**Background**

Shops that finish small precision parts want one fixed milling spindle to reach several sides of a blank. They need a floor-standing six-axis robot arm, with a workpiece holder, that leads the blank past the spindle. The cell already has its bed, spindle, guards and control cabinet.

**Goals**

- Carry 40 kg at the tool flange, holder and work included, with the centre of mass up to 100 mm in front of the flange and 50 mm off its axis.
- Reach at least 1,650 mm from the base axis to the flange.
- Turn at least 300° about the base. Move the first three joints at 100°/s or more and the wrist joints at 200°/s or more.
- Return to a taught point within 0.15 mm.
- Hold blanks of 80 x 155 x 40 mm that are prepared on a bench and exchanged in under two minutes. Carry a tracker's 50 mm ball reflector beside the work.
- Works cost below €30,000 at 150 arms a year.

**Constraints**

- Mass up to 600 kg.
- The bed has twelve M16 threads on a 610 mm circle and two 12 mm pins on the same circle.
- Tool flange to ISO 9409-1-100-6-M8.
- Supply: 400 V three-phase, and air at 6 bar.
- Two-shift duty among chips and coolant mist.
- Every joint must hold its load when power fails. The first three must end in solid stops that can take the loaded arm at full speed.
- The cable harness must be exchangeable without opening a gear room.
- The maker is a machine builder with machining, plate, welding, paint and assembly shops, and has regional suppliers of castings, forgings, mouldings, extrusions, printed parts, gears, springs and heat treatment.

**Design reasoning**

**What 40 kg asks of a stretched arm**

I put the shoulder 280 mm in front of the base axis and 620 mm up. The upper arm is 730 mm, the elbow offset 65 mm, the forearm 700 mm to the wrist centre and the hand 150 mm. Stretched, the flange reaches 280 + 730 + 852 = 1,862 mm. With the hand bent down the wrist centre still reaches 1,713 mm, so 1,650 mm is usable with the work held at an angle.

The payload's centre lies 1.68 m from the shoulder: 40 x 9.81 x 1.68 = 660 N m. With the arm's own weight I estimate 1,700 N m, to be confirmed by weighing. At the wrist the lever is 255 mm, which gives 100 N m, and the hand adds about a tenth.

**Elbow drive at the elbow, not on a parallel link**

A parallel link would bring the axis 3 motor and reducer, 26 kg together, down to the shoulder. That saves 26 x 9.81 x 0.73 = 186 N m of the 1,700, but costs a second rod with its bearings and limits how far the elbow folds. I keep a plain serial arm.

**Wrist motors in the elbow**

Motors for axes 5 and 6 at the wrist would put 7 kg into the spray 0.7 m further out, which is 7 x 9.81 x 0.7 = 48 N m more at the shoulder, and their cables would have to twist with the forearm. All three wrist motors therefore sit in the elbow. A tube and a rod inside it run through the forearm, and mitre gears and two toothed belts take the drives to the hand.

The price is more meshes. They lie ahead of the reducers, so their play is divided. On axis 6, two mitre pairs shimmed to 0.05 mm at 15 mm radius give 6.7 mrad, or 0.13 mrad after 50 to 1. At 100 mm from the axis that is 0.013 mm.

**Welded plate below, castings and billet above**

At 150 arms a year and this cost aim, large patterns for pedestal, carousel and upper arm are hard to pay back. They are welded from S355, mostly laser-cut, stress-relieved, and then milled and ground at their seats. Near its head the upper arm is a box of 98 by 142 mm with 8 and 10 mm plates. Its section modulus is about 147,000 mm³, so axis 3's peak of 2,200 N m bends it to 15 MPa.

The elbow housing and forearm are hollow shapes, and small enough for sand casting in A356. The wrist fork, tilting body and gear case carry many close seats and are milled from 6061. The rear cap is printed in PA12, which needs no mould.

**A shoulder held from both sides**

An arm carried on one side would leave every sideways moment to the reducer's own bearings. I put the arm between two cheeks, with the axis 2 reducer on the right and a floating ball bearing on a trunnion on the left. The left cheek is screwed and pinned on, because otherwise it would stand in front of the reducer's seat while that is cut.

Twelve M12 screws join reducer and arm. Six 8 mm dowels on a 114 mm circle back them up. If friction fails they carry the brake's 5,470 N m with 5,470 / (6 x 0.057) = 16 kN each.

**Six drives against their loads**

For two-shift duty I match the standing load to each reducer's running torque, and leave the peaks for acceleration.

- Axis 1: the loaded, stretched arm has an estimated 330 kg m². The rated 1,500 N m brings it to 100°/s in 0.4 s. The motor gives 12 x 150 = 1,800 N m.
- Axis 2: needs 1,700 N m. The reducer runs at 1,760 and the motor gives 19 x 171 = 3,250.
- Axis 3: needs about 520 N m. The reducer bears 1,000 and the motor gives 1,270.
- Axis 4: needs 110 N m. The reducer bears 137 and the motor gives 240. Its crossed rollers see about 360 N m of tilt and may carry 849.
- Axis 5: needs 110 N m and is rated at 150.
- Axis 6: needs 40 x 9.81 x 0.05 = 20 N m and is rated at 80.

Axes 1 to 3 use cycloidal reducers, and the wrist uses strain wave units with crossed rollers. Motors, reducers, mitre gears, belts and bearings are bought. Each motor has a spring brake. The brakes hold at least 2.5 times the standing load, for example 32 x 171 = 5,470 N m on axis 2.

**Stops that meet steel squarely**

At 140°/s axis 1 carries ½ x 330 x 2.44² = 980 J. A lug under the turntable presses one polyurethane block from either side, at ±166°, so one buffer serves both ends. Axes 2 and 3 have two round buffers each, pressed along their axes.

**Leads that run unbroken**

The axis 1 reducer is hollow. The loom hangs in a loose loop in the pedestal and rises through a fixed tube with an acetal liner. The arm's nine cables and two hoses run on without a joint, through the left cheek and a 34 mm conduit, to the elbow. The conduit lies in waves beside two clips: 595 mm are laid where axis 2 needs 562, and 560 mm where axis 3 needs 536. Split glands and grommets let the plugs pass, so the harness comes out whole.

**A pallet in the hand**

The blank is doweled and screwed to a riser on two rails. This pallet sits on the holder plate on two dowels, one in a hole and one in a slot, and two M10 screws in steel inserts hold it. The reflector's nest is screwed to the end of the riser.

**Order of building**

The carousel with its reducer is lowered into the pedestal and screwed from below. Then come the gear lid and axis 1 motor, the upper arm from in front, the trunnion from the left, and the elbow as a bench-built unit. The wrist motors follow, then the harness, the fork and hand, and the belts. In service the axis 6 motor comes out at the back and the other two wrist motors at the top, once hood, rear cap, rear hood posts and brake board are off.

**Check against the brief**

- Payload in two-shift duty: to be tested. By estimate axis 2 has only about 3% of running torque in hand, so the links must be weighed, and the reducers' life worked out for the cell's cycle.
- Reach: met, 1,862 mm against 1,650.
- Base turn: met as drawn, 330° against 300°. The softer stops may take at most 30° of it, to be checked once they are chosen.
- Speed: met. The slowest main joint makes 120°/s against 100 (its motor allows 4,000 x 6 / 171 = 140) and the slowest wrist joint 250°/s against 200 (6,000 x 6 / 121.5 = 296).
- Repeatability, stiffness against the cutter, and exchange time: to be tested.
- Blank and reflector: met. The pallet takes 80 x 155 x 40 mm, and the nest a 50 mm ball.
- Mass: 520 kg by estimate, to be weighed.
- Bed, flange and supply: met, with twelve M16 holes and two of 12 mm on 610 mm, six M8 threads on 100 mm round a 63 mm seat, 400 V motors and 10 bar air fittings.
- Holding without power: met by the brakes' ratings. Axis 4 has the least in hand, 4 x 80 = 320 N m for 110.
- Stops: not yet met, and to be tested. A full-speed stop on axis 3 gives about 37 kN x 0.126 m = 4.7 kN m, far above the axis 4 bearing's running limit. Before release the bearing's maker must give the tilt that it bears in a single shock, and the stops of all three axes must be made soft enough to keep within it, even at some cost in travel. After a crash the buffers are renewed, and that bearing and the trunnion's are inspected.
- Chips and mist: not yet met, and to be tested. Gear rooms, hood and rear cap are sealed, but the deck cover has open gaps round the axis 1 motor. These, the cover's openings at the cheeks, at the back stop, round the motor cables and under the arm, and the ring wall's notch for the stop bar and its harness window behind the left cheek must be closed before release, with room left for the swinging arm. So must the 3 mm gap between drum and turntable, with a seal that lets axis 1 turn. The fork's two 9 mm key holes and 5 mm gauge hole lead to the left belt and need plugs, and the elbow's 5 mm weep hole needs a drain valve. The model still has all these openings, and its stops are still the hard ones. The gear lid's seal runs on an unhardened tube, though only at 0.07 m/s; the tube must get a hardened sleeve there.
- Harness: met. No gear room is opened.
- Cost: not costed, and to be added up from suppliers' prices and shop hours before release. Cut plate, small castings, the printed cap and bought drives serve it.

design.py (build123d, millimetres) builds the pieces and their assembly, and ends with product, the parts list, where each made piece names the folder of its shop programs. Its other words: bodies: what moves as one, the first standing still; joins: how the copies of a body hold; joints: a tree, each at 0 in the pose drawn; couples: gears, screws, belts and cables; cables: drawn only; order: each copy with the way it comes from, and how far; show: about six seconds of the product at work; stands: false if it is held, hung or bolted down; mounted: what a wall, door or bench holds; part_of: the larger machine; yearly: how many are made in a year; spec: the ratings, loads, sizes and flows of such a product; drives: what moves each axis; tools: tool points with their payload; tolerances: datums, sizes and fits that matter, by piece. Part 1 of 6:

FILE: design.py
"""Six-axis floor robot for 40 kg, with a workpiece holder for milling."""

import math
from collections import namedtuple
from functools import cache

from build123d import *


# ---------------------------------------------------------------- axes and pose
A2_OUT, A2_HIGH = 280, 620
UPPER_ARM, ELBOW_OFFSET, FOREARM, HAND = 730, 65, 700, 150
POSE = {"A1": 0, "A2": 23, "A3": 130, "A4": 14, "A5": -64, "A6": -6}
# The controller keeps the limits; the buffers begin at the ends.
LIMITS = {"A1": (-165, 165), "A2": (-45, 110), "A3": (-100, 140), "A4": (-200, 200), "A5": (-120, 120), "A6": (-360, 360)}
ENDS = {"A1": (-166, 166), "A2": (-47, 112), "A3": (-102, 147)}

# ---------------------------------------------------------------- fits and fasteners
FIT, PRESS, EDGE = 0.04, 0.01, 0.5  # play of a pilot, taken off the shaft; grip of a bearing seat; lead-in
WELD_GAP, WELD_LAND, SKIM = 0.2, 2, 1  # gap where one welded plate goes into another; root face of a butt weld; what is milled off a welded plate under a drive
RIM_EDGE = SKIM + EDGE  # chamfer on the rims of base flange and turntable; a skimmed pad keeps part of it
SEAT_STOCK = 2  # a side, in the seats of axis 2 that are brought in line after welding
PITCH = {3: 0.5, 4: 0.7, 5: 0.8, 6: 1, 8: 1.25, 10: 1.5, 12: 1.75, 16: 2, 20: 1.5, 32: 1.5}
CLEARANCE = {3: 3.4, 4: 4.5, 5: 5.5, 6: 6.6, 8: 9, 10: 11, 12: 13.5, 16: 17.5}
CAP_HEAD = {3: (5.5, 2.5), 4: (7, 3), 5: (8.5, 4), 6: (10, 5), 8: (13, 6), 10: (16, 8), 12: (18, 10), 16: (24, 14)}  # ISO 4762: head, socket
BUTTON_HEAD = {3: (5.7, 1.65, 2), 4: (7.6, 2.2, 2.5), 5: (9.5, 2.75, 3), 6: (10.5, 3.3, 4)}  # ISO 7380: head, height, socket
COUNTERBORE = {4: 8, 5: 10, 6: 11, 8: 15, 10: 18, 12: 20, 16: 26}
SUNK_HEAD, COUNTERSINK = (10, 2.8, 3), 10.2  # DIN 7991 M5: head, height, socket
PULL_DOWEL, PULL_THREAD = (8, 30), (5, 8)  # ISO 8735 m6, with the thread that it is drawn by
DOWEL_SEAT, DOWEL_IN, DOWEL_DEEP = 7.98, 15.5, 17  # it passes a hole of 8 H7 and is pressed into a blind one, reamed under size; its length in that, and the hole's
Key = namedtuple("Key", "wide high in_shaft in_hub")  # DIN 6885 A
KEYS = {10: Key(3, 3, 1.8, 1.4), 12: Key(4, 4, 2.5, 1.8), 14: Key(5, 5, 3, 2.3), 19: Key(6, 6, 3.5, 2.8), 24: Key(8, 7, 4, 3.3), 30: Key(4, 4, 2.5, 1.8)}  # the 30 is a tube, and takes the key of a 12 shaft


class Bearing(namedtuple("Bearing", "name bore outer wide")):
    journal = property(lambda self: self.bore + PRESS)
    seat = property(lambda self: self.outer - PRESS)


# The arm, tube, tilt and neck bearings have one ring pressed; the other slides, so that no fitting force passes through the balls.
CROSS_BEARING, NECK_BEARING, ROD_BEARING = Bearing("6001", 12, 28, 8), Bearing("61904", 20, 37, 9), Bearing("6900", 10, 22, 6)
TUBE_BEARING, TILT_BEARING, ARM_BEARING = Bearing("61806", 30, 42, 7), Bearing("61810", 50, 65, 7), Bearing("61820", 100, 125, 13)
IDLER_BEARING = Bearing("3202", 15, 35, 15.9)
WAVE_WASHER = (35, 41.6, 0.5, 2)  # bore, outside, sheet and fitted height; it is 4 high when free
Clip = namedtuple("Clip", "seat groove thick slot band")  # DIN 471 and DIN 472
TRUNNION_CLIP, TUBE_CLIP, NECK_CLIP = Clip(100, 96.5, 3, 3.15, 7), Clip(30, 28.6, 1.5, 1.6, 3.5), Clip(37, 39, 1.5, 1.6, 3.6)
LID_SEAL, REAR_SEAL, A3_SEAL, ROD_SEAL = (60, 80, 8), (32, 47, 7), (32, 47, 7), (14, 22, 4)  # DIN 3760: shaft, bore, width
CORD, GROOVE_W, GROOVE_DEEP, O_RINGS = 2.5, 3.3, 2, {"motor": 131, "A1": 288, "A2": 192, "A3": 165, "A4": 141}  # bores of the O-rings
TUBE_O_RING, TUBE_O_RING_SEAT = (59, 5), (68.4, 5.6)  # bore and cord; diameter and depth
SPIGOT_O_RING, SPIGOT_O_RING_SEAT = (80, 1), (82.8, 0.8)
GLAND_HOLE, GROMMET_HOLE, GROMMET_PITCH = 20.4, 25, 11  # glands and grommets are split, and the motors' plugs of 16 pass their holes
OIL_PLUG_D, HAND_PLUG_D, OIL_PLUG_PITCH, OIL_PLUG_L, OIL_THREAD_L, OIL_PORT_L = 10, 8, 1, 8, 11, 14  # DIN 906
ZERO_D, ZERO_DEEP = 5, 6  # each axis has a reamed hole on both sides of its joint, and is at zero when the gauge's pins enter both
CLIP_WALL, CLIP_TAB_T, CLIP_REACH, CLIP_POST_L, LEAD_POST_L, LOOM_POST_L = 3, 2, 6, 25, 30, 90  # P-clips; the screw stands this far beside the loop
LOOM_CLIP, LEAD_CLIP, CONDUIT_CLIP, HOOD_CLIP = (42, 15, 6), (30, 15, 6), (35, 15, 6), (7, 12, 5)  # bundle, band, screw
BEND, BUNDLE_R, BUNDLE_BEND = 3.1, 14.5, 38  # a cable's bends, in diameters; the bundle of the arm's eleven leads, and its bends where it lies still


def polar(radius, angle):
    return radius * math.cos(math.radians(angle)), radius * math.sin(math.radians(angle))


def bolt_circle(diameter, count, start=0):
    return [polar(diameter / 2, start + 360 * k / count) for k in range(count)]


def corners(x, y, about=(0, 0)):
    return [(about[0] + a * x, about[1] + b * y) for a in (-1, 1) for b in (-1, 1)]


def moved(points, by):
    return [(x + by[0], y + by[1]) for x, y in points]


# ---------------------------------------------------------------- end stops
# Each buffer is pressed along its axis against steel. At half its length it has taken up the loaded arm at full speed:
# axis 1 985 J with 78 kN, axis 2 870 J with 50 kN, axis 3 250 J with 37 kN. A buffer is renewed after a crash.
Buffer = namedtuple("Buffer", "d long stud stud_l tapped")
ARM_BUFFER, ELBOW_BUFFER = Buffer(60, 80, 12, 16, 19), Buffer(50, 30, 10, 10, 12.5)
A1_STOP_R, A1_BUFFER_Y, A1_BUFFER, A1_BUFFER_CORNER = 216, 212, (70, 68, 58), 7  # long, wide, high; it serves both ends
POST_L, POST_INSIDE, POST_R, POST_H, POST_FLOOR, POST_LIP = 140, 173, 253, 70, 12, 6
POST_SCREWS = corners(54, 18, (0, 202))
LUG_W, LUG_T, LUG_H, BLADE_W, BLADE_PLAY, LUG_SUNK, LUG_PITCH = 42, 25, 65, 27, 3, 16.5, 45  # the lug's two screws straddle the cheeks' welds
LUG_HOLES = bolt_circle(2 * A1_STOP_R, 360 // LUG_PITCH, LUG_PITCH / 2)  # lugs in other holes narrow the range
LUG_SCREWS = [polar(A1_STOP_R, 270 + side * LUG_PITCH / 2) for side in (-1, 1)]
HATCH_ARC, HATCH_T, HATCH_FROM, HATCH_SCREWS = 50, 2, 256, corners(22.5, 32, (90, 307))  # screws by angle and height
STOP_T, A2_STOP_X, A2_STOP_R, A2_STOP_ANGLE = 25, -68, 154, 40
STOP_BLOCK_R, STOP_HORN = (123, 185), [(185, 125), (55, 120)]  # along and across the radius that the forward buffer's face lies on
STOP_BAR_W, STOP_BAR_END, STOP_BAR_BODY, STOP_BAR_HEAD = 40, -50, (98, 140), (122, 162)
LOBE_FOOT, LOBE_HEEL = [(85, 25), (40, -85)], [(155, -STOP_BAR_W), (148, -62)]
BACK_STOP_X, BACK_STOP_Z, BACK_STOP_TOP, BACK_STOP_FOOT, BACK_STOP_SLOT = -167, 250, 70, (20, 135), (-8, 114)
A3_STOP_REACH, STRIKER_L, STRIKER_PLAY, ELBOW_STOP_L = 126, 152, 1, 59
ELBOW_STOP_SCREWS, ELBOW_STOP_SUNK, ELBOW_STOP_FACES, ELBOW_STOP_FRONT = [(-21, 148), (-2, 133), (16, 148), (48, 148)], 15, (34, 28), 173

# ---------------------------------------------------------------- servo motors
Frame = namedtuple("Frame", "square spigot spigot_l pcd screw flange stator rotor")
LARGE, SMALL = Frame(142, 130, 3.5, 165, 10, 14, 126, 80), Frame(84, 80, 3, 100, 6, 8, 74, 44)
Motor = namedtuple("Motor", "frame length stack shaft shaft_l kw torque rpm brake kg")
MOTORS = {"A1": Motor(LARGE, 215, 115, 24, 50, 3.5, 12, 4000, 18, 16), "A2": Motor(LARGE, 245, 145, 24, 50, 4.5, 19, 4000, 32, 20), "A3": Motor(LARGE, 175, 80, 24, 50, 2.5, 9, 4000, 12, 12),
          "A4": Motor(SMALL, 150, 70, 19, 40, 1, 3, 6000, 4, 3.9), "A5": Motor(SMALL, 150, 70, 19, 40, 1, 3, 6000, 4, 3.9), "A6": Motor(SMALL, 125, 50, 14, 30, 0.75, 2.4, 4000, 3, 3.1)}
LARGE_HOLES, SMALL_HOLES, SHAFT_HOLE, MOTOR_SKIM_D = bolt_circle(LARGE.pcd, 4, 45), bolt_circle(SMALL.pcd, 4, 45), 60, 196

# ---------------------------------------------------------------- gears
A1_MODULE, A1_TEETH = 2, (90, 24)
WRIST_MODULE, WRIST_PINION, BACKLASH = 1.5, 50, 0.12
A4_TEETH, A5_TEETH = (80, WRIST_PINION), (75, WRIST_PINION)
REDUCTION = {"A1": 40, "A2": 171, "A3": 141, "A4": 50, "A5": 80, "A6": 50}
Mitre = namedtuple("Mitre", "module teeth face back")
BIG_MITRE, SMALL_MITRE = Mitre(2, 25, 10, 28), Mitre(1.5, 20, 7, 18)
BELT_PITCH, BELT_WIDE, BELT_TEETH, PULLEY_TEETH = 5, 15, 81, 36
BELT_TOOTH, BELT_LAND, BELT_BACK = [(0.58, 1.94), (1.07, 1.61), (1.44, 0.97), (1.6, 0)], 0.57, 1.17  # HTD 5M
PULLEY_R, IDLER_R = BELT_PITCH * PULLEY_TEETH / (2 * math.pi), IDLER_BEARING.outer / 2 + BELT_BACK  # on the belt's cords

# ---------------------------------------------------------------- pedestal
BASE_D, BASE_HOLE, BASE_T, SOLE, FLOOR_BOLT_L = 650, 450, 20, 0.5, 40  # the sole is ground off after welding
FLOOR_BOLTS, FLOOR_DOWELS = bolt_circle(610, 12, 18), bolt_circle(610, 2, 93)
DRUM_D, DRUM_T, DRUM_TOP, DRUM_SEAM, SEAM_GAP = 530, 10, 357, 258, 1.5
DECK_Z, DECK_T, DECK_SEAT, EARTH_R, EARTH_ANGLE, EARTH_FACE = 238, 25, 2, 205, 62, 24
DECK_WINDOWS, DECK_WINDOW_D = bolt_circle(400, 3, 30), 70
GUSSET_W, GUSSET_FOOT, GUSSET_T, GUSSET_ANGLES = 100, 28, 10, (45, 135, 225, 315)
PORT_W, PORT_H, PORT_WALL, PORT_R, PORT_Z, PORT_ANGLE, PORT_FROM, PORT_TO = 200, 150, 10, 15, 125, 93, 232, 275  # connector frame at the back, between two floor bolts
DRUM_WINDOWS = [(PORT_ANGLE, PORT_W + 2 * WELD_GAP, PORT_Z - PORT_H / 2 - WELD_GAP, PORT_Z + PORT_H / 2 + WELD_GAP), (90, 170, 270, DRUM_TOP + 1)]  # the second opens on the stop of axis 1
PORT_SCREWS, PORT_PLATE_T = corners(75, PORT_H / 2 - PORT_WALL / 2), 5
Socket = namedtuple("Socket", "at long holes cutout")  # bulkhead housings of the sizes 24 B and 16 B, EN 175301-801
SOCKETS, SOCKET_W, SOCKET_ROWS, SOCKET_CUTOUT_W = [Socket((-12, -33), 140, 130, 112), Socket((-8, 33), 113, 103, 86)], 43, 32, 35
SOCKET_SCREWS, AIR_INLETS = [p for socket in SOCKETS for p in corners(socket.holes / 2, SOCKET_ROWS / 2, socket.at)], [(66, 12), (66, 36)]
LOOM_FROM = 150
CABLE_TUBE_D, CABLE_TUBE_WALL, CABLE_TUBE_TOP, TUBE_FLANGE_D, TUBE_FLANGE_T = 60, 4, 420, 110, 8
TUBE_SCREWS = bolt_circle(92, 4, 45)
LINER_BORE, LINER_LIP, A1_ZERO = 46, 3, polar((DRUM_D - DRUM_T) / 2, 135)

# ---------------------------------------------------------------- axis 1 reducer
A1_CASE_D, A1_BODY_D, A1_FLANGE_T, A1_OUTPUT_D, A1_LONG, A1_BORE, A1_INPUT_D, PILOT_L = 345, 286, 25, 240, 100, 66, 96, 3
A1_CASE_SCREWS, A1_OUTPUT_SCREWS, A1_WHEEL_SCREWS = bolt_circle(316, 12), bolt_circle(200, 12, 15), bolt_circle(82, 6)

# ---------------------------------------------------------------- carousel
TABLE_D, TABLE_Z, TABLE_T = 600, 360, 25
TABLE_HOLE = A1_MODULE * A1_TEETH[0] + 12  # room for the wheel of axis 1
TABLE_TOP, A1_SEAT_Z, A1_SKIM_D = TABLE_Z + TABLE_T, TABLE_Z + SKIM, A1_CASE_D + 5
WALL_D, WALL_T, WALL_TOP, WALL_SEAM = 492, 10, 478, 90
WALL_SCREWS = [polar((WALL_D - WALL_T) / 2, a) for a in (-45, 10, 65, 115, 160, 235)]
PLUG_ANGLE, PLUG_Z, HARNESS_ANGLE, HARNESS_Z, HARNESS_HOLE = 216, 435, 188, TABLE_TOP + LEAD_POST_L + CLIP_WALL + LEAD_CLIP[0] / 2, 38
WALL_WINDOWS = [(HARNESS_ANGLE, HARNESS_HOLE + 6, HARNESS_Z - HARNESS_HOLE / 2, HARNESS_Z + HARNESS_HOLE / 2), (249, 84, 454, WALL_TOP + 1)]  # the second lets the stop bar pass
LIFTING_HOLES = [polar(280, a) for a in (90, 232, 320)]  # for three M16 eye bolts DIN 580, 63 across, round the folded arm's centre of mass
HARNESS_Y = round(polar(WALL_D / 2, HARNESS_ANGLE)[1])
HARNESS_OUTLET, HARNESS_FLANGE_T, HARNESS_NECK, HARNESS_GRIP, CONDUIT_D = 220, 5, 28, 14, 34
ELBOW_FITTING_SCREWS = bolt_circle(62, 2, HARNESS_OUTLET - 90)
CHEEK_T, LEFT_CHEEK_X, LEFT_CHEEK_R, PAD_X, PAD_Z = 20, -267, 95, -246.5, TABLE_TOP - SKIM
LEFT_CHEEK_FOOT = [(-125, PAD_Z), (-140, 425), (-230, 480), (-70, 565), (75, 450), (95, PAD_Z)]
# The left cheek is screwed and pinned to its pad from below, once the reducer's seat in the right cheek is finished
FOOT_HOLES, FOOT_SUNK, FOOT_THREAD = [(LEFT_CHEEK_X + CHEEK_T / 2, -110 + 26 * k) for k in range(8)], 11, 20
FOOT_DOWELS = FOOT_HOLES[1::5]
FOOT_SCREWS = [hole for hole in FOOT_HOLES if hole not in FOOT_DOWELS]
RIGHT_CHEEK_X, RIGHT_CHEEK_T, RIGHT_CHEEK_R, CHEEK_FRONT, CHEEK_BACK = -45, 25, 134, -286, -125
HEEL_H, HEEL_SNIPE = 90, 8  # the plate between the heels of the right and the outer cheek
MOTOR_RING_D, MOTOR_RING_T, MOTOR_RING_L = 256, 10, 65
OUTER_CHEEK_X = RIGHT_CHEEK_X + RIGHT_CHEEK_T + MOTOR_RING_L
ZERO_BLOCK_T, ZERO_BLOCK_H, ZERO_BLOCK_ANGLE = 20, 48, 24
A2_ZERO, A2_PORTS, A2_CHANNEL = polar(87, 0), bolt_circle(168, 2, 90), (180, 12, 7)  # fill and drain, and the groove that leads from them to the gears
TRUNNION_D, TRUNNION_T, TRUNNION_PILOT, TRUNNION_SCREWS = 156, 10, 126, bolt_circle(141, 6)
TRUNNION_DISH, TRUNNION_BORE, TRUNNION_FLOOR = 102, 76, 4
A1_MOTOR_AT = (0, A1_MODULE * sum(A1_TEETH) / 2)
LID_T, LID_R, LID_W, LID_BACK = 30, 118, 200, 190
LID_SCREWS = [polar(107, a) for a in (195, 245, 295, 345)] + [(-86, 85), (86, 85), (-86, 176), (86, 176)]
LID_DOWELS, LID_THREAD, LID_DOWEL_DEEP = [(-86, 112), (86, 112)], 13, 16
A1_GEAR_Z, A1_GEAR_W, A1_HUB_D, A1_HUB_L = 365, 18, 42, 17
DECK_COVER_T, DECK_OUTLET, DECK_OUTLET_D, LID_PLUG, DECK_PLUG_D, A1_DRAIN_Z = 2, (11, 0), 40, (75, -10), 30, -70

# ---------------------------------------------------------------- axis 2 and 3 reducers
A2_CASE_D, A2_CASE_L, A2_PILOT_D, A2_CASE_SCREWS = 240, 51, 150, bolt_circle(216, 16, 11.25)
A2_SEAT_X, A2_SKIM_D = RIGHT_CHEEK_X + SKIM, A2_CASE_D + 4
A3_CASE_D, A3_FLANGE_T, A3_BODY_D, A3_BODY_L, A3_PILOT_L, A3_CASE_SCREWS = 200, 14, 164, 72, 6, bolt_circle(182, 16, 11.25)
ARM_OUTPUT_D, ARM_REDUCER_L, ARM_INPUT_D, ARM_OUTPUT_SCREWS = 140, 80, 44, bolt_circle(104, 12)
A2_DOWELS = bolt_circle(114, 6, 15)  # reamed through cup and output once the screws are tight; without friction they bear the brake's 5470 N m with 16 kN each

# ---------------------------------------------------------------- upper arm
SIDE_T, FACE_T, ARM_LEFT, ARM_RIGHT, ARM_RIGHT_TOP = 10, 8, -238, -100, -140
HUB_R, ARM_TAPER, CRANK_FROM, CRANK_TO, CRANK_R, FACE_FROM = 96, 3, 230, 430, 25, 95
ARM_WINDOWS, CONDUIT_Y, CONDUIT_CLIPS = [(250, 90), (400, 76)], -50, (315, 345)
WRAPPER_T, WRAPPER_HALF, WRAPPER_TOP, WRAPPER_R = 5, 87, 110, 10
CUP_D, CUP_FLOOR, BOSS_D, BOSS_L = 160, 22, 150, 24
HEAD_D, HEAD_BORE, HEAD_LEFT, HEAD_RIGHT, HEAD_LIP_D, HEAD_LIP_L = 240, 216, -243, -128, 246, 11
HEAD_DISC_T, HEAD_DISC_SEAT, HEAD_COVER_T, HEAD_SCREWS = 20, 2, 3, bolt_circle(228, 6, 15)
COVER_T, COVER_R, COVER_EDGE, COVER_FLANK = 2, 4, -210, 41
COVER_ROWS = [(137, -349, 56), (585, -322, 28)]  # height on the arm, x and half width of the outer face
COVER_SCREW_X, COVER_SCREW_Z = -220, (170, 360, 550)

# ---------------------------------------------------------------- elbow; z runs along the forearm, y to its top
A3_AT = (-ELBOW_OFFSET, 0)
ELBOW_HALF, ELBOW_TOP, ELBOW_BACK, ELBOW_FRONT, BELLY_R, BELLY_WALL, ELBOW_ROUND = 101, 100, -112, 160, 120, 11, 9
DRAFT, CAST_STOCK, CAST_R = 1.5, 3, 4
A3_SEAT_X, A3_BOSS_R, A3_SHAFT_HOLE, SCREW_BOSS_R = -106, 104, 40, 17
A3_GREASE_D, A3_GREASE_L, A3_PORT_X, A3_PORT_R, A3_PORT_ANGLES, A3_DUCT_D = 124, 12, -87, 52, (157.5, 225), 6
ROOM_LEFT, ROOM_RIGHT, ROOM_WIDE, ROOM_STEP, ROOM_BACK, ROOM_FRONT = -78, 89, 93, 36, -97, 133
A3_MOTOR_X, POCKET_W, POCKET_FLOOR, POCKET_WALL = 62, 150, 16, 6
FEED_RIB_T, FEED_RIB_Y = 18, (-85, -35)  # they feed the pocket's floor from the gated back wall as the casting freezes
A3_ZERO_R, A4_ZERO = 130, polar(91, 90)
REAR_WINDOW, REAR_SLOT, REAR_SILL = 90, 182, 40  # the three wrist motors come out through these
CASE_SCREWS, CASE_DOWELS = corners(89.5, 88) + corners(89.5, 69), [(89.5, 53), (-89.5, -53)]
CASE_FROM, CASE_FLANGE_T, CASE_BARREL_R, CASE_NOTCH, WHEEL_ROOM_R = 94, 15, 76, 131, 64
A4_SEAT = ELBOW_FRONT + CASE_FLANGE_T
A4_MOTOR_AT, A5_MOTOR_AT = polar(WRIST_MODULE * sum(A4_TEETH) / 2, 61), polar(WRIST_MODULE * sum(A5_TEETH) / 2, 114)
PINION_ROOM_D, CASE_WALL, CASE_LOBE = 81, 4, (12, 138)
CASE_PORTS = [(x, 114) for x in (-38, 40)]  # fill and drain
WEEP_HOLE, WEEP_D = (70, -84), 5  # at the lowest corner of the motors' room when the forearm hangs
PLATE_T, PLATE_CORNER, A6_MOTOR_Z = 10, 11, 40
PLATE_SCREWS, PLATE_DOWELS = [polar(70, a) for a in (10, 170, 240, 300)] + [CASE_LOBE], [polar(70, a) for a in (205, 335)]
A4_GEAR_Z, A4_GEAR_W, A5_GEAR_Z, A5_GEAR_W, PINION_HUB_D, PINION_HUB_L = 113, 16, 98, 12, 34, 14
A3_COUPLING, A6_COUPLING = (38, 74), (28, 46)  # outside, length
A3_SHAFT_FROM, A3_SHAFT_TO, A3_KEYS, A3_KEY_L, A3_LAND = 10, -140, (-7, -122), 25, (-82, -97)
HOOD_T, HOOD_R, HOOD_TOP, HOOD_BACK, HOOD_FRONT = 2, 2, 152, -121, 200
HOOD_GASKET, CAP_GASKET, POST_NOTCH = (6, 4), (3, 2), 10.4  # closed-cell foam, free and squeezed
FRONT_POSTS, REAR_POSTS = [(-60, 166), (60, 166)], [(-82, -104.5), (82, -104.5)]
HOOD_POSTS, HOOD_GLANDS, HOOD_INLETS = FRONT_POSTS + REAR_POSTS, [(0, 132), (32, 132)], {"A5": (-80, 131), "A6": (46, 131), "A4": (80, 131)}
VALVE_X, VALVE_Z, VALVE_SCREWS, HOOD_CLIP_AT = -82, 55, (-20, 20), (0, -8)
CAP_HALF, CAP_FROM, CAP_TO, CAP_DEEP, CAP_WALL, CAP_FOOT, CAP_GLANDS = 92, -102, ELBOW_TOP, 42, 3, 8, [(-16, 16), (16, 16)]
CAP_SCREWS, CAP_CORNER, CAP_LIP, CAP_LIP_T = corners(80, 52, (0, -38)), 6, 6, 4
BOARD_W, BOARD_H, BOARD_T, BOARD_Y, BOARD_POST = 110, 56, 1.6, -58, 8
BOARD_HOLES, BOARD_TERMINALS = corners(50, 23), {"A4": -33, "A6": -11, "24 V": 11, "A5": 33}
BAR_T, BAR_EYE, BAR_EYE_D, BAR_W, BAR_GLAND_H = 8, (-296, -16), 54, 26, 36

# ---------------------------------------------------------------- forearm
A4_FLANGE_D, A4_FLANGE_T, A4_BODY_D, A4_DEPTH, A4_OUTPUT_Z, A4_OUTPUT_D, A4_BORE, A4_INPUT_D, A4_INPUT_Z = 175, 14, 140, 40, 30, 118, 46, 64, -48  # hollow unit 40
A4_CASE_SCREWS, A4_OUTPUT_SCREWS, A4_WHEEL_SCREWS = bolt_circle(158, 12, 15), bolt_circle(88, 12), bolt_circle(55, 6)
ROLL_D, ROLL_SKIRT, ROLL_FACE, ROLL_PILOT, ROLL_PLAY, ROLL_SCREWS = 198, 177, 219, 168, 0.15, bolt_circle(182, 12, 15)
FOREARM_FLANGE_T, FOREARM_SKIM, FOREARM_SKIM_D, FOREARM_END, FOREARM_WALL, FOREARM_BULKHEAD = 13, 2, 171, 545, 7, 514
FOREARM_ROOT, FOREARM_TIP = (154, 122, 36), (140, 106, 28)  # width, height, corner
TUBE_D, TUBE_BORE, TUBE_FROM, TUBE_KEY_L, TUBE_SHOULDER_D = 33, 20, 94, 10, 38
TUBE_LAND = (125, 230)  # the ground length that the seal passes and runs on
ROD_D, ROD_FROM, ROD_STEP, ROD_KEY_Z, ROD_KEY_L = 16, 71, 101, 82, 16

# ---------------------------------------------------------------- wrist; sizes across it count from the middle
FORK_BACK, FORK_HALF, FORK_R, FORK_GAP, FORK_OUT, FORK_CORNER = FOREARM_END - FOREARM, 52, 64, 38, 58, 8.5
FORK_FOOT_T, FORK_ROOT_HALF, FORK_ROOT_END, FORK_PILOT, FORK_INLET, BELT_SPAN = 15, 38, -72, 72, 58, 110
FORK_SCREWS, FORK_DOWEL, FORK_PLUG_Z = [(x, y) for x in (-22, 0, 22) for y in (-45, 45)], (36, 42), -95
FORK_MOUNTS, FORK_MOUNT_THREAD = [(x, -126) for x in (-47, 47)], 11.5  # on the top of the arms, for a gripper's hose clip; two screws keep the chips out of them
FORK_LEDGE, FORK_RING_R, FORK_POCKET_END = 23, 75, -64  # the right arm is a ring round the reducer of axis 5
APEX = FOREARM - BELT_SPAN
SIDE_COVER_OUT, SIDE_COVER_T, SIDE_COVER_ROUND, BADGE_D, BADGE_HOLE, BADGE_T = 79, 2, 8, 52, 26, 2
SIDE_COVER_SCREWS = [(side * y, z) for side in (-1, 1) for y, z in ((38, -141), (47, -98))]
IDLER_PIVOT, IDLER_THROW, IDLER_COLLAR, IDLER_PIN = (39, 33), 2, (19, 1.5), (4.6, 2.5)  # from the first pulley; the collar across and high; place and size of the spanner's hole
CARTRIDGE_NOSE, CARTRIDGE_D, CARTRIDGE_FLANGE_D, CARTRIDGE_FLANGE_T, CARTRIDGE_FLAT, CARTRIDGE_SCREWS = 29, 66, 84, 9, 37, bolt_circle(74, 4, 45)
# Each mitre gear slides on a key, and a screw holds it against a shim on its shaft's shoulder. The shims are 0.1 to 1.9 thick, and are chosen at assembly for 0.05 of backlash
MITRE_BORE, MITRE_HUB_D, MITRE_FRONT, MITRE_SEAT, MITRE_KEY, MITRE_THREAD = 10, 22, 20, 36, (28, 12), (3, 10)
SHIM_D, DRIVER_SHIM_D, SHIM_T, MITRE_WASHER_D, MITRE_WASHER_T = 16, 34, 1, 13, 2
DRIVER_HUB_D, DRIVER_END, TUBE_TO = 42, 58, APEX - MITRE_SEAT
CROSS_FROM, CROSS_TO, CROSS_KEY, CROSS_COLLAR_D, CROSS_SHOULDER_D = MITRE_FRONT + SHIM_T, 73, (65.5, 14), 16, 24
PULLEY_FROM, PULLEY_TO, PULLEY_SEAT, CARTRIDGE_SUNK, END_WASHER_D, END_WASHER_T = 58.5, 76.4, 73.2, 5, 20, 1
# Strain wave unit 32 of the hat type with its crossed roller bearing (as SHG-32-2SO); its z runs from the circular spline's face to the hat's
UNIT_D, UNIT_RING_FROM, UNIT_L, UNIT_PILOT_L, SPLINE_D, SPLINE_THREAD = 142, 13, 36, 2, 110, 8
WAVE_D, WAVE_W, WAVE_HUB, WAVE_L, WAVE_BORE, WAVE_KEY_L = 80, 13, 26, 19, 14, 16
WAVE_HOLES, WAVE_HOLE_D = bolt_circle(54, 4, 45), 10
UNIT_SCREWS, SPLINE_SCREWS = bolt_circle(132, 12, 15), bolt_circle(100, 16, 11.25)
A5_SPLINE_X, A5_SPLINE_SCREWS = 18, [(y, z) for y, z in SPLINE_SCREWS if z < 45]  # the neck takes the place of two
INPUT_BOSS_D, INPUT_COLLAR_D, KEY_HOLES, KEY_HOLE_D = 40, 16, [polar(50, a) for a in (0, 180)], 9  # axis 5 is turned to bring each screw under a key hole
INPUT_COVER_OUT = FORK_OUT - 0.3  # the side cover seats on the fork alone
TILT_HALF, TILT_RIGHT, TILT_R, TILT_WEB, TILT_ROOM_D, NECK_HALF, A5_ZERO = 37, 22, 58, 13, 60, 28, (0, 50)
NOSE_D, NOSE_FROM, NOSE_TO, NECK_HOLE, NECK_BEARINGS = 116, 94, 100, 34, (58, 86)
NECK_HOLE_FROM, NECK_COLLAR_D = 20, 24
TILT_PORT_X, NECK_DUCT, NECK_DUCT_D = 11, (-23, 14), 8  # the grease port lies in the web, past the screws' counterbores; the duct leads round the neck's sealed bearings
TOOL_D, TOOL_BORE, TOOL_BORE_L, TOOL_RIM_T, TOOL_THREAD, TOOL_SCREWS, TOOL_PIN = 125, 63, 7, 8, 11.5, bolt_circle(100, 6, 30), (50, 0)  # ISO 9409-1-100-6-M8

# ---------------------------------------------------------------- workpiece holder
HOLDER_W, HOLDER_H, HOLDER_T, HOLDER_CORNER, HOLDER_PILOT, HOLDER_SUNK, HOLDER_PIN_HOLE = 148, 240, 35, 12, 5, 19.5, 8.1
RAIL_W, RAIL_T, RAIL_L, RAIL_Y, RAIL_SCREW_X = 30, 12, 140, (-46, 64), -32
INSERT_D, INSERT_L = 16, 14  # steel threads for the two screws that are undone for each workpiece
RISER_W, RISER_T, RISER_X, RISER_Y = 80, 30, 26, (-100, 84)
WORK_T, WORK_Y, WORK_SCREWS = 40, (-95, 60), [(RISER_X + x, y) for x in (-20, 20) for y in (RAIL_Y[0], RAIL_Y[1])]
WORK_STUDS = [(RISER_X, y) for y in (-75, 25)]
# Riser and rails are a pallet: it is loaded on the bench, set on two dowels and held by the two screws in front. Two more dowels place the work on it
WORK_DOWELS, PALLET_DOWELS, DOWEL_PROUD = [(RISER_X, y) for y in (-55, 45)], [(RISER_X + 26, y) for y in (-85, 38)], 9
NEST_X, NEST_POST, NEST, NEST_SCREWS, NEST_SUNK, REFLECTOR_D = 14, (44, 16, 28), (58, 30, 30), (-13, 13), 14, 50

# ---------------------------------------------------------------- places
FLIP = Rot(180, 0, 0)


def rightward(x, y=0, z=0):
    """A place whose z points to the right, with its x and y along the link's y and z."""
    return Location(Plane((x, y, z), x_dir=(0, 1, 0), z_dir=(1, 0, 0)))


def leftward(x, y=0, z=0):
    return rightward(x, y, z) * FLIP


def upward(y, x=0, z=0):
    """A place whose z points along the link's y."""
    return Pos(x, y, z) * Rot(-90, 0, 0)


def spread(place, points, turned=Location()):
    return [place * Pos(x, y) * turned for x, y in points]


def clip_loop(clip):
    """Where a P-clip's bundle lies, from the foot of its screw."""
    return Pos(clip[0] / 2 + CLIP_WALL + CLIP_REACH, 0, clip[0] / 2 + CLIP_WALL)


def mesh_angle(driver, toward):
    plane = Plane(driver)
    return math.degrees(math.atan2(toward.dot(plane.y_dir), toward.dot(plane.x_dir)))


def spur_mate(wheel, place, teeth):
    """The place, turned so that a pinion there meshes with the wheel."""
    line = place.position - wheel.position
    lead = mesh_angle(wheel, line) * teeth[0] / teeth[1] * Plane(wheel).z_dir.dot(Plane(place).z_dir)
    return place * Rot(0, 0, mesh_angle(place, -line) + 180 / teeth[1] + lead)


def mitre_mate(gear, axis, teeth):
    """The place of the mitre gear on that axis which meshes with the one given."""
    return Location(Plane(gear.position, x_dir=Plane(gear).z_dir, z_dir=axis)) * Rot(0, 0, mesh_angle(gear, axis) + 180 / teeth)


def belt_runs(turn):
    """The belt's lengths and curvatures, clockwise from its straight span, with the idler's eccentric at this turn."""
    (x, y), both = moved([polar(IDLER_THROW, turn)], IDLER_PIVOT)[0], PULLEY_R + IDLER_R
    (down, first), (up, second) = [(math.asin(both / math.hypot(far, y)) - math.atan2(y, far), math.sqrt(far**2 + y**2 - both**2)) for far in (x, BELT_SPAN - x)]
    return [(BELT_SPAN, 0), (PULLEY_R * (math.pi + down), -1 / PULLEY_R), (first, 0), (IDLER_R * (down + up), 1 / IDLER_R), (second, 0), (PULLEY_R * (math.pi + up), -1 / PULLEY_R)]


def taut_turn():
    turn = 180
    for _ in range(20):
        turn -= 40 * (sum(long for long, _ in belt_runs(turn)) - BELT_TEETH * BELT_PITCH)
    return turn


WORLD, BED = Location(), Pos(0, 0, FLOOR_BOLT_L - BASE_T)  # the floor bolts reach into the cell's bed, which is left out
SHOULDER = Pos(0, -A2_OUT, A2_HIGH)
ARM = SHOULDER * Rot(POSE["A2"], 0, 0)
ELBOW = ARM * Pos(0, 0, UPPER_ARM) * Rot(POSE["A3"], 0, 0) * Pos(0, ELBOW_OFFSET, 0)
FORE = ELBOW * Rot(0, 0, POSE["A4"])
WRIST = FORE * Pos(0, 0, FOREARM)
TILT = WRIST * Rot(POSE["A5"], 0, 0)
TOOL = TILT * Rot(0, 0, POSE["A6"])

PORT = Rot(0, 0, PORT_ANGLE - 90) * upward(PORT_FROM, 0, PORT_Z)
PORT_PLATE = PORT * Pos(0, 0, PORT_TO - PORT_FROM)
EARTH = Rot(0, 0, EARTH_ANGLE) * Pos(EARTH_R, 0, DECK_Z + SKIM) * Rot(0, 180, 0)
A1_UNIT, LID = Pos(0, 0, A1_SEAT_Z), Pos(0, 0, TABLE_TOP)
A2_UNIT, A2_OUTPUT = leftward(A2_SEAT_X, -A2_OUT, A2_HIGH), ARM * leftward(A2_SEAT_X)
TRUNNION = rightward(LEFT_CHEEK_X + SKIM, -A2_OUT, A2_HIGH)
ARM_BEARING_Z = ARM_LEFT - LEFT_CHEEK_X - SKIM + 5
A3_UNIT, A3_OUTPUT = ELBOW * leftward(A3_SEAT_X, *A3_AT), ARM * leftward(A3_SEAT_X, 0, UPPER_ARM)
HEAD_DISC, HEAD_COVER = A3_OUTPUT * Pos(0, 0, ARM_REDUCER_L - HEAD_DISC_SEAT), ARM * leftward(HEAD_LEFT, 0, UPPER_ARM)
A4_UNIT, A4_OUTPUT = ELBOW * Pos(0, 0, A4_SEAT), FORE * Pos(0, 0, A4_SEAT)
A5_UNIT, A5_OUTPUT = WRIST * rightward(A5_SPLINE_X), TILT * rightward(A5_SPLINE_X)
A6_UNIT, A6_OUTPUT = TILT * Pos(0, 0, NOSE_TO), TOOL * Pos(0, 0, NOSE_TO)
A5_CROSS = WRIST * rightward(0, 0, -BELT_SPAN) * Rot(0, 0, 90)
A6_CROSS, A6_CENTRE = [WRIST * leftward(0, 0, z) * Rot(0, 0, -90) for z in (-BELT_SPAN, 0)]
A5_PULLEY = WRIST * rightward(0) * Rot(0, 0, 90)
CROSSES = [A5_CROSS, A6_CROSS, A6_CENTRE]
IDLER_PIVOTS = [cross * Pos(*IDLER_PIVOT, FORK_OUT) for cross in (A5_CROSS, A6_CROSS)]
IDLERS = [pivot * Rot(0, 0, taut_turn()) * Pos(IDLER_THROW, 0) for pivot in IDLER_PIVOTS]
A5_DRIVER = mitre_mate(A5_CROSS, -Plane(FORE).z_dir, BIG_MITRE.teeth)
A6_DRIVER = mitre_mate(A6_CROSS, -Plane(FORE).z_dir, SMALL_MITRE.teeth)
NECK = mitre_mate(A6_CENTRE, Plane(TILT).z_dir, SMALL_MITRE.teeth)
TUBE, ROD = [gear * FLIP * Pos(0, 0, -APEX) for gear in (A5_DRIVER, A6_DRIVER)]
MOTOR_AT = {"A1": Pos(*A1_MOTOR_AT, TABLE_TOP + LID_T) * FLIP, "A2": leftward(RIGHT_CHEEK_X + RIGHT_CHEEK_T - SKIM, -A2_OUT, A2_HIGH),
            "A3": ELBOW * leftward(A3_MOTOR_X, *A3_AT) * Rot(0, 0, -90), "A4": ELBOW * Pos(*A4_MOTOR_AT, CASE_FROM - PLATE_T),
            "A5": ELBOW * Pos(*A5_MOTOR_AT, CASE_FROM - PLATE_T), "A6": ELBOW * Pos(0, 0, A6_MOTOR_Z)}
ROTOR_AT = {**MOTOR_AT, "A1": spur_mate(WORLD, MOTOR_AT["A1"], A1_TEETH), "A3": MOTOR_AT["A3"] * Rot(0, 0, 90),
            "A4": spur_mate(ELBOW, MOTOR_AT["A4"], A4_TEETH) * Rot(0, 0, 180),
            "A5": spur_mate(TUBE, MOTOR_AT["A5"], A5_TEETH), "A6": ROD * Pos(0, 0, A6_MOTOR_Z)}
A1_PINION = ROTOR_AT["A1"] * Pos(0, 0, TABLE_TOP + LID_T - A1_GEAR_Z) * FLIP
A4_PINION = ROTOR_AT["A4"] * Pos(0, 0, A4_GEAR_Z + A5_GEAR_W + 1 - CASE_FROM + PLATE_T) * FLIP
A5_PINION = ROTOR_AT["A5"] * Pos(0, 0, A5_GEAR_Z - CASE_FROM + PLATE_T)
A3_SHAFT = ELBOW * leftward(0, *A3_AT)
A3_SLEEVE, A6_SLEEVE = ROTOR_AT["A3"] * Pos(0, 0, 10), ROTOR_AT["A6"] * Pos(0, 0, 7)
REAR = ELBOW * Pos(0, 0, ELBOW_BACK) * Rot(0, 180, 0)
BOARD = REAR * Pos(0, BOARD_Y, BOARD_POST)
VALVE = ELBOW * upward(HOOD_TOP, VALVE_X, VALVE_Z)
HARNESS_PORT = leftward(LEFT_CHEEK_X, HARNESS_Y, HARNESS_Z)
LOOM_FOOT = Rot(0, 0, PORT_ANGLE - 90) * Pos(0, LOOM_FROM, DECK_Z - LOOM_POST_L - clip_loop(LOOM_CLIP).position.Z) * FLIP * clip_loop(LOOM_CLIP).inverse()
HARNESS_FOOT = Pos(-180, HARNESS_Y - clip_loop(LEAD_CLIP).position.X, TABLE_TOP + LEAD_POST_L) * Rot(0, 0, 90)
CONDUIT_POSTS = [(CONDUIT_Y + clip_loop(CONDUIT_CLIP).position.X, z) for z in CONDUIT_CLIPS]
CONDUIT_FEET = [ARM * leftward(ARM_LEFT - CLIP_POST_L, y, z) * Rot(0, 0, 180) for y, z in CONDUIT_POSTS]
HOOD_FOOT = ELBOW * upward(HOOD_TOP - HOOD_T, *HOOD_CLIP_AT) * FLIP
FRONT_STOP = SHOULDER * Rot(A2_STOP_ANGLE, 0, 0) * Pos(0, 0, ARM_BUFFER.long)
STOP_BAR_ANGLE = A2_STOP_ANGLE - ENDS["A2"][1]
HOLDER = TOOL * Pos(0, 0, HAND)
RAIL_Z = HOLDER_T - RAIL_T + 1
RISER = HOLDER * Pos(0, 0, RAIL_Z + RAIL_T)
NEST_FOOT = RISER * upward(RISER_Y[1], NEST_X, RISER_T / 2)


# ---------------------------------------------------------------- features that the pieces share
UP, DOWN = (Align.CENTER, Align.CENTER, Align.MIN), (Align.CENTER, Align.CENTER, Align.MAX)


def half_section(*points, edge=EDGE):
    """The half section of a turned piece through (diameter, z) corners; outer corners are chamfered."""
    at = [Vector(d / 2, 0, z) for d, z in points]
    sense = sum(a.cross(b).Y for a, b in zip(at, at[1:] + at[:1]))
    outline = []
    for before, here, after in zip(at[-1:] + at, at, at[1:] + at[:1]):
        a, b = before - here, after - here
        if edge and here.X > 0 and abs(a.dot(b)) < 1e-6 and b.cross(a).Y * sense > 0 and min(a.length, b.length) > 2.1 * edge:
            outline += [here + a.normalized() * edge, here + b.normalized() * edge]
        else:
            outline.append(here)
    return Face(Wire.make_polygon(outline))


def turned(*points, edge=EDGE, mode=Mode.ADD):
    revolve(half_section(*points, edge=edge), Axis.Z, mode=mode)


def disc(diameter, bottom, top, mode=Mode.ADD):
    with Locations((0, 0, bottom)):
        Cylinder(diameter / 2, top - bottom, align=UP, mode=mode)


def drill(place, points, diameter, depth):
    with Locations(*spread(place, points)):
        Cylinder(diameter / 2, depth, align=DOWN, mode=Mode.SUBTRACT)


def seat(place, diameter, depth, points=((0, 0),)):
    """A bore with a lead-in."""
    drill(place, points, diameter, depth)
    with Locations(*spread(place, points)):
        Cone(diameter / 2, diameter / 2 + EDGE, EDGE, align=DOWN, mode=Mode.SUBTRACT)


def tap(place, points, size, depth, blind=True):
    drill(place, points, size, depth)
    if blind:
        drill(place, points, size - PITCH[size], depth + 2 * PITCH[size])


def oil_port(place, points, depth=OIL_PORT_L, size=OIL_PLUG_D):
    drill(place, points, size, OIL_THREAD_L)
    drill(place, points, size - OIL_PLUG_PITCH, depth)


def screw_holes(place, points, size, depth, sunk=0):
    drill(place, points, CLEARANCE[size], depth)
    if sunk:
        drill(place, points, COUNTERBORE[size], sunk)


def hub_keyway(bore, bottom, top):
    key = KEYS[bore]
    with Locations((0, 0, bottom)):
        Box(bore / 2 + key.in_hub, key.wide, top - bottom, align=(Align.MIN, Align.CENTER, Align.MIN), mode=Mode.SUBTRACT)


def key_place(shaft, z):
    return Location(Plane((shaft / 2 - KEYS[shaft].in_shaft, 0, z), x_dir=(0, 0, 1), z_dir=(1, 0, 0)))


def key_shape(shaft, z, length, mode=Mode.SUBTRACT):
    with BuildSketch(key_place(shaft, z)) as slot:
        SlotOverall(length, KEYS[shaft].wide)
    extrude(slot.sketch, KEYS[shaft].high, mode=mode)


def set_screw_place(radius, z):
    """On a hub, opposite its key."""
    return Location(Plane((-radius, 0, z), x_dir=(0, 0, 1), z_dir=(-1, 0, 0)))


def tooth_half(module, teeth, radius):
    """Half the angle that an involute tooth of 20 degrees covers at this radius."""
    pitch = module * teeth / 2
    pressure = lambda r: math.acos(min(pitch * math.cos(math.radians(20)) / r, 1))
    roll = lambda r: math.degrees(math.tan(pressure(r)) - pressure(r))
    return 90 / teeth - math.degrees(BACKLASH / 2 / pitch) + roll(pitch) - roll(radius)


def spur_outline(module, teeth):
    pitch = module * teeth / 2
    root, tip = pitch - 1.25 * module, pitch + module
    half = lambda r: tooth_half(module, teeth, r)
    edges = []
    for k in range(teeth):
        middle = 360 * k / teeth
        rise, fall = [[polar(r, middle + side * half(r)) for r in (root, pitch, tip)] for side in (-1, 1)]
        edges += [Edge.make_three_point_arc(*rise), Edge.make_line(rise[2], fall[2]), Edge.make_three_point_arc(*fall[::-1]),
                  Edge.make_line(fall[0], polar(root, middle + 360 / teeth - half(root)))]
    return Face(Wire(edges))


def tangent(point, centre, radius, side):
    """Where a line from the point touches the circle."""
    dx, dy = point[0] - centre[0], point[1] - centre[1]
    return moved([polar(radius, math.degrees(math.atan2(dy, dx) + side * math.acos(radius / math.hypot(dx, dy))))], centre)[0]


def rounded_end(points, centre, radius):
    """An outline that runs counter-clockwise through the points and closes round the circle."""
    leave, back = tangent(points[-1], centre, radius, 1), tangent(points[0], centre, radius, -1)
    crown = Vector(back[1] - leave[1], leave[0] - back[0]).normalized() * radius + Vector(centre)
    return Face(Wire([*Wire.make_polygon([back, *points, leave], close=False).edges(), Edge.make_three_point_arc(leave, crown, back)]))


def belt_round(circles):
    """The outline that is drawn taut round circles, given counter-clockwise as (centre, radius)."""
    angles = [math.degrees(math.atan2(b[1] - a[1], b[0] - a[0]) - math.acos((r - s) / math.dist(a, b))) for (a, r), (b, s) in zip(circles, circles[1:] + circles[:1])]
    edges = []
    for k, (centre, radius) in enumerate(circles):
        arc = moved([polar(radius, angles[k - 1] + (angles[k] - angles[k - 1]) % 360 * part) for part in (0, 0.5, 1)], centre)
        after, its_radius = circles[(k + 1) % len(circles)]
        edges += [Edge.make_three_point_arc(*arc), Edge.make_line(arc[2], moved([polar(its_radius, angles[k])], after)[0])]
    return Face(Wire(edges))


def bent_strip(plane, points, thick, radius):
    """The section of a strip that is bent along these middle points."""
    with BuildSketch(plane) as strip:
        with BuildLine():
            FilletPolyline(*points, radius=radius + thick / 2)
        trace(line_width=thick)
    return strip.sketch


def rolled_shell(outside, thick, bottom, top, seam, arc=0):
    gap = 360 - arc if arc else math.degrees(2 * SEAM_GAP / outside)
    wall = half_section((outside - 2 * thick, bottom), (outside, bottom), (outside, top), (outside - 2 * thick, top), edge=0)
    revolve(wall.rotate(Axis.Z, seam + gap / 2), Axis.Z, 360 - gap)


def shell_window(outside, angle, wide, bottom, top):
    """A window that is cut in the flat, and so has radial sides."""
    arc = 2 * math.degrees(math.asin(wide / (outside - 2 * DRUM_T)))
    revolve(half_section((outside / 2, bottom), (outside + 2, bottom), (outside + 2, top), (outside / 2, top), edge=0).rotate(Axis.Z, angle - arc / 2), Axis.Z, arc, mode=Mode.SUBTRACT)

def bevel_foot(start, end, thick):
    """The double bevel for a full-penetration weld, along the foot of a plate that stands on the turntable."""
    deep = (thick - WELD_LAND) / 2
    with BuildSketch(Plane.YZ.offset(start)) as bevels:
        Polygon((TABLE_TOP, 0), (TABLE_TOP + deep, 0), (TABLE_TOP, deep), align=None)
        Polygon((TABLE_TOP, thick), (TABLE_TOP, thick - deep), (TABLE_TOP + deep, thick), align=None)
    extrude(bevels.sketch, end - start, mode=Mode.SUBTRACT)


def radial(angle, radius, z):
    return Rot(0, 0, angle) * rightward(radius, 0, z)


def level(z):
    return Pos(0, 0, z)


# ---------------------------------------------------------------- pedestal, welded
def make_base_flange():
    with BuildPart() as flange:
        disc(BASE_D, SOLE, BASE_T)
        chamfer(edges().filter_by(GeomType.CIRCLE), RIM_EDGE)
        disc(BASE_HOLE, 0, BASE_T, Mode.SUBTRACT)
        screw_holes(level(BASE_T), FLOOR_BOLTS, 16, BASE_T)
        drill(level(BASE_T), FLOOR_DOWELS, 12, BASE_T)
    return flange.part


def hatch_screw_places(out=0):
    return [radial(angle, DRUM_D / 2 + out, z) for angle, z in HATCH_SCREWS]


def make_drum():
    with BuildPart() as drum:
        rolled_shell(DRUM_D, DRUM_T, BASE_T, DRUM_TOP, DRUM_SEAM)
        for window in DRUM_WINDOWS:
            shell_window(DRUM_D, *window)
        for place in hatch_screw_places():
            tap(place, [(0, 0)], 5, DRUM_T + 1, blind=False)
        drill(level(DRUM_TOP), [A1_ZERO], ZERO_D, ZERO_DEEP)
    return drum.part


HATCH_SHELL = (DRUM_D + 2 * HATCH_T, HATCH_T, HATCH_FROM, DRUM_TOP, 270)


def make_stop_hatch():
    with BuildPart() as hatch:
        rolled_shell(*HATCH_SHELL, HATCH_ARC)
        for place in hatch_screw_places(HATCH_T):
            drill(place, [(0, 0)], CLEARANCE[6], HATCH_T + 1)
    return hatch.part


def make_deck():
    with BuildPart() as deck:
        disc(DRUM_D - 2 * (DRUM_T + WELD_GAP), 0, DECK_T)
        seat(level(DECK_T), A1_OUTPUT_D, DECK_SEAT)
        drill(level(DECK_T), [(0, 0)], CABLE_TUBE_D + 1, DECK_T)
        drill(level(DECK_T), DECK_WINDOWS, DECK_WINDOW_D, DECK_T)
        screw_holes(level(DECK_T), A1_OUTPUT_SCREWS + POST_SCREWS, 12, DECK_T)
        tap(level(DECK_T), [*TUBE_SCREWS, polar(EARTH_R, EARTH_ANGLE), tuple(LOOM_FOOT.position)[:2]], 6, DECK_T, blind=False)
        drill(level(SKIM), [polar(EARTH_R, EARTH_ANGLE)], EARTH_FACE, SKIM)  # kept bare for the earth terminal
    return deck.part


def make_gusset():
    high = DECK_Z - BASE_T
    with BuildPart() as gusset:
        with BuildSketch():
            Polygon((0, 12), (0, high - 12), (-12, high), (-GUSSET_W, high), (-GUSSET_W, high - 20), (-GUSSET_FOOT, 0), (-12, 0), align=None)
        extrude(amount=GUSSET_T / 2, both=True)
    return gusset.part


def make_connector_frame():
    with BuildPart() as frame:
        with BuildSketch():
            RectangleRounded(PORT_W, PORT_H, PORT_R)
            RectangleRounded(PORT_W - 2 * PORT_WALL, PORT_H - 2 * PORT_WALL, PORT_R - PORT_WALL, mode=Mode.SUBTRACT)
        extrude(amount=PORT_TO - PORT_FROM)
        tap(level(PORT_TO - PORT_FROM), PORT_SCREWS, 5, 11)
    return frame.part


def make_connector_plate():
    top = level(PORT_PLATE_T)
    with BuildPart() as plate:
        with BuildSketch():
            RectangleRounded(PORT_W + 6, PORT_H + 8, PORT_R)
            for socket in SOCKETS:
                with Locations(socket.at):
                    RectangleRounded(socket.cutout, SOCKET_CUTOUT_W, 3, mode=Mode.SUBTRACT)
        extrude(amount=PORT_PLATE_T)
        screw_holes(top, PORT_SCREWS, 5, PORT_PLATE_T)
        tap(top, SOCKET_SCREWS, 4, PORT_PLATE_T, blind=False)
        drill(top, AIR_INLETS, 12.5, PORT_PLATE_T)
    return plate.part


def make_stop_post():
    """The lug's blade comes through the slot in one jaw, and presses the buffer against the other."""
    long, wide, _ = A1_BUFFER
    inner, outer, floor = 2 * A1_STOP_R - BLADE_W - 2 * BLADE_PLAY, 2 * A1_STOP_R + BLADE_W + 2 * BLADE_PLAY, TABLE_Z - LUG_H - BLADE_PLAY - DECK_Z - DECK_T
    with BuildPart() as post:
        with BuildSketch():
            with Locations((0, POST_INSIDE)):
                Rectangle(POST_L, POST_R, align=(Align.CENTER, Align.MIN))
            Circle(POST_R, mode=Mode.INTERSECT)
        extrude(amount=POST_H)
        with Locations((0, A1_BUFFER_Y, POST_FLOOR + POST_LIP)):
            Box(long, 2 * wide, POST_H, align=UP, mode=Mode.SUBTRACT)
        with BuildSketch(Pos(0, A1_BUFFER_Y, POST_FLOOR)):
            RectangleRounded(long, wide, A1_BUFFER_CORNER)
        extrude(amount=POST_LIP, mode=Mode.SUBTRACT)
        turned((inner, floor), (outer, floor), (outer, POST_H), (inner, POST_H), edge=0, mode=Mode.SUBTRACT)
        tap(FLIP, [(x, -y) for x, y in POST_SCREWS], 12, 23)
    return post.part


def make_cable_tube():
    bore, bottom = CABLE_TUBE_D - 2 * CABLE_TUBE_WALL, DECK_Z - TUBE_FLANGE_T + 2
    with BuildPart() as tube:
        turned((bore, bottom), (CABLE_TUBE_D, bottom), (CABLE_TUBE_D, CABLE_TUBE_TOP), (bore, CABLE_TUBE_TOP), edge=1.5)
    return tube.part


def make_tube_liner():
    """The loom slides in it as axis 1 turns."""
    outside, bottom, top = CABLE_TUBE_D - 2 * CABLE_TUBE_WALL + FIT, DECK_Z - TUBE_FLANGE_T - LINER_LIP, CABLE_TUBE_TOP + LINER_LIP
    with BuildPart() as liner:
        turned((LINER_BORE, bottom), (outside, bottom), (outside, CABLE_TUBE_TOP), (CABLE_TUBE_D - 2, CABLE_TUBE_TOP), (CABLE_TUBE_D - 2, top), (LINER_BORE, top), edge=1)
    return liner.part


def make_cable_tube_flange():
    with BuildPart() as flange:
        disc(TUBE_FLANGE_D, 0, TUBE_FLANGE_T)
        drill(level(TUBE_FLANGE_T), [(0, 0)], CABLE_TUBE_D + 2 * WELD_GAP, TUBE_FLANGE_T)
        screw_holes(level(TUBE_FLANGE_T), TUBE_SCREWS, 6, TUBE_FLANGE_T)
    return flange.part


# ---------------------------------------------------------------- carousel, welded
def make_turntable():
    top = level(TABLE_T)
    with BuildPart() as table:
        disc(TABLE_D, 0, TABLE_T)
        chamfer(edges().filter_by(GeomType.CIRCLE), RIM_EDGE)
        disc(A1_SKIM_D, 0, SKIM, Mode.SUBTRACT)
        seat(level(SKIM) * FLIP, A1_BODY_D, PILOT_L + 0.5)
        drill(top, [(0, 0)], TABLE_HOLE, TABLE_T)
        drill(top, [A1_MOTOR_AT], A1_MODULE * A1_TEETH[1] + 8, TABLE_T)
        tap(top, A1_CASE_SCREWS, 12, TABLE_T, blind=False)
        tap(top, LID_SCREWS, 8, LID_THREAD)
        drill(top, LID_DOWELS, 8, LID_DOWEL_DEEP)
        tap(top, LUG_HOLES + LIFTING_HOLES, 16, TABLE_T, blind=False)
        tap(top, [tuple(HARNESS_FOOT.position)[:2]], 6, TABLE_T, blind=False)
        drill(top, [A1_ZERO], ZERO_D, TABLE_T)
        with Locations((PAD_X, 0, PAD_Z - TABLE_Z)):
            Box(TABLE_D, TABLE_D, SKIM, align=(Align.MAX, Align.CENTER, Align.MIN), mode=Mode.SUBTRACT)
        screw_holes(FLIP, [(x, -y) for x, y in FOOT_SCREWS], 10, TABLE_T, sunk=FOOT_SUNK)
        drill(top, FOOT_DOWELS, PULL_DOWEL[0], TABLE_T)
    return table.part


def make_ring_wall():
    with BuildPart() as wall:
        rolled_shell(WALL_D, WALL_T, TABLE_TOP, WALL_TOP, WALL_SEAM)
        for window in WALL_WINDOWS:
            shell_window(WALL_D, *window)
        tap(level(WALL_TOP), WALL_SCREWS, 5, 12)
        tap(radial(PLUG_ANGLE, WALL_D / 2, PLUG_Z), [(0, 0)], 12, WALL_T + 1, blind=False)
    return wall.part


CHEEK_SOLE = rightward(LEFT_CHEEK_X).inverse() * level(PAD_Z)


def make_left_cheek():
    shoulder, outside = (-A2_OUT, A2_HIGH), FLIP
    knee = LEFT_CHEEK_FOOT
    with BuildPart() as cheek:
        with BuildSketch():
            add(rounded_end([knee[2], knee[1], knee[0], knee[5], knee[4], knee[3]], shoulder, LEFT_CHEEK_R))
            fillet([v for v in vertices() if (round(v.X), round(v.Y)) in knee[1:5]], 60)
        extrude(amount=CHEEK_T)
        drill(Pos(*shoulder) * outside, [(0, 0)], TRUNNION_D + 4, SKIM)
        seat(Pos(*shoulder, SKIM) * outside, TRUNNION_PILOT, CHEEK_T)
        tap(Pos(*shoulder, SKIM) * outside, TRUNNION_SCREWS, 6, 14)
        drill(Pos(HARNESS_Y, HARNESS_Z) * outside, [(0, 0)], HARNESS_HOLE, CHEEK_T)
        tap(Pos(HARNESS_Y, HARNESS_Z) * outside, ELBOW_FITTING_SCREWS, 5, 13)
        drill(Pos(*shoulder, CHEEK_T), [A2_ZERO], ZERO_D, CHEEK_T)
        tap(CHEEK_SOLE * FLIP, [(x, -y) for x, y in FOOT_SCREWS], 10, FOOT_THREAD)
        drill(CHEEK_SOLE * FLIP, [(x, -y) for x, y in FOOT_DOWELS], DOWEL_SEAT, DOWEL_DEEP)
    return cheek.part


def wall_crossing(x_from, x_to):
    """Between which two y the front of the ring wall passes a plate."""
    near, far = sorted((abs(x_from), abs(x_to)))
    return -math.sqrt((WALL_D / 2) ** 2 - near**2) - WELD_GAP, -math.sqrt((WALL_D / 2 - WALL_T) ** 2 - far**2) + WELD_GAP
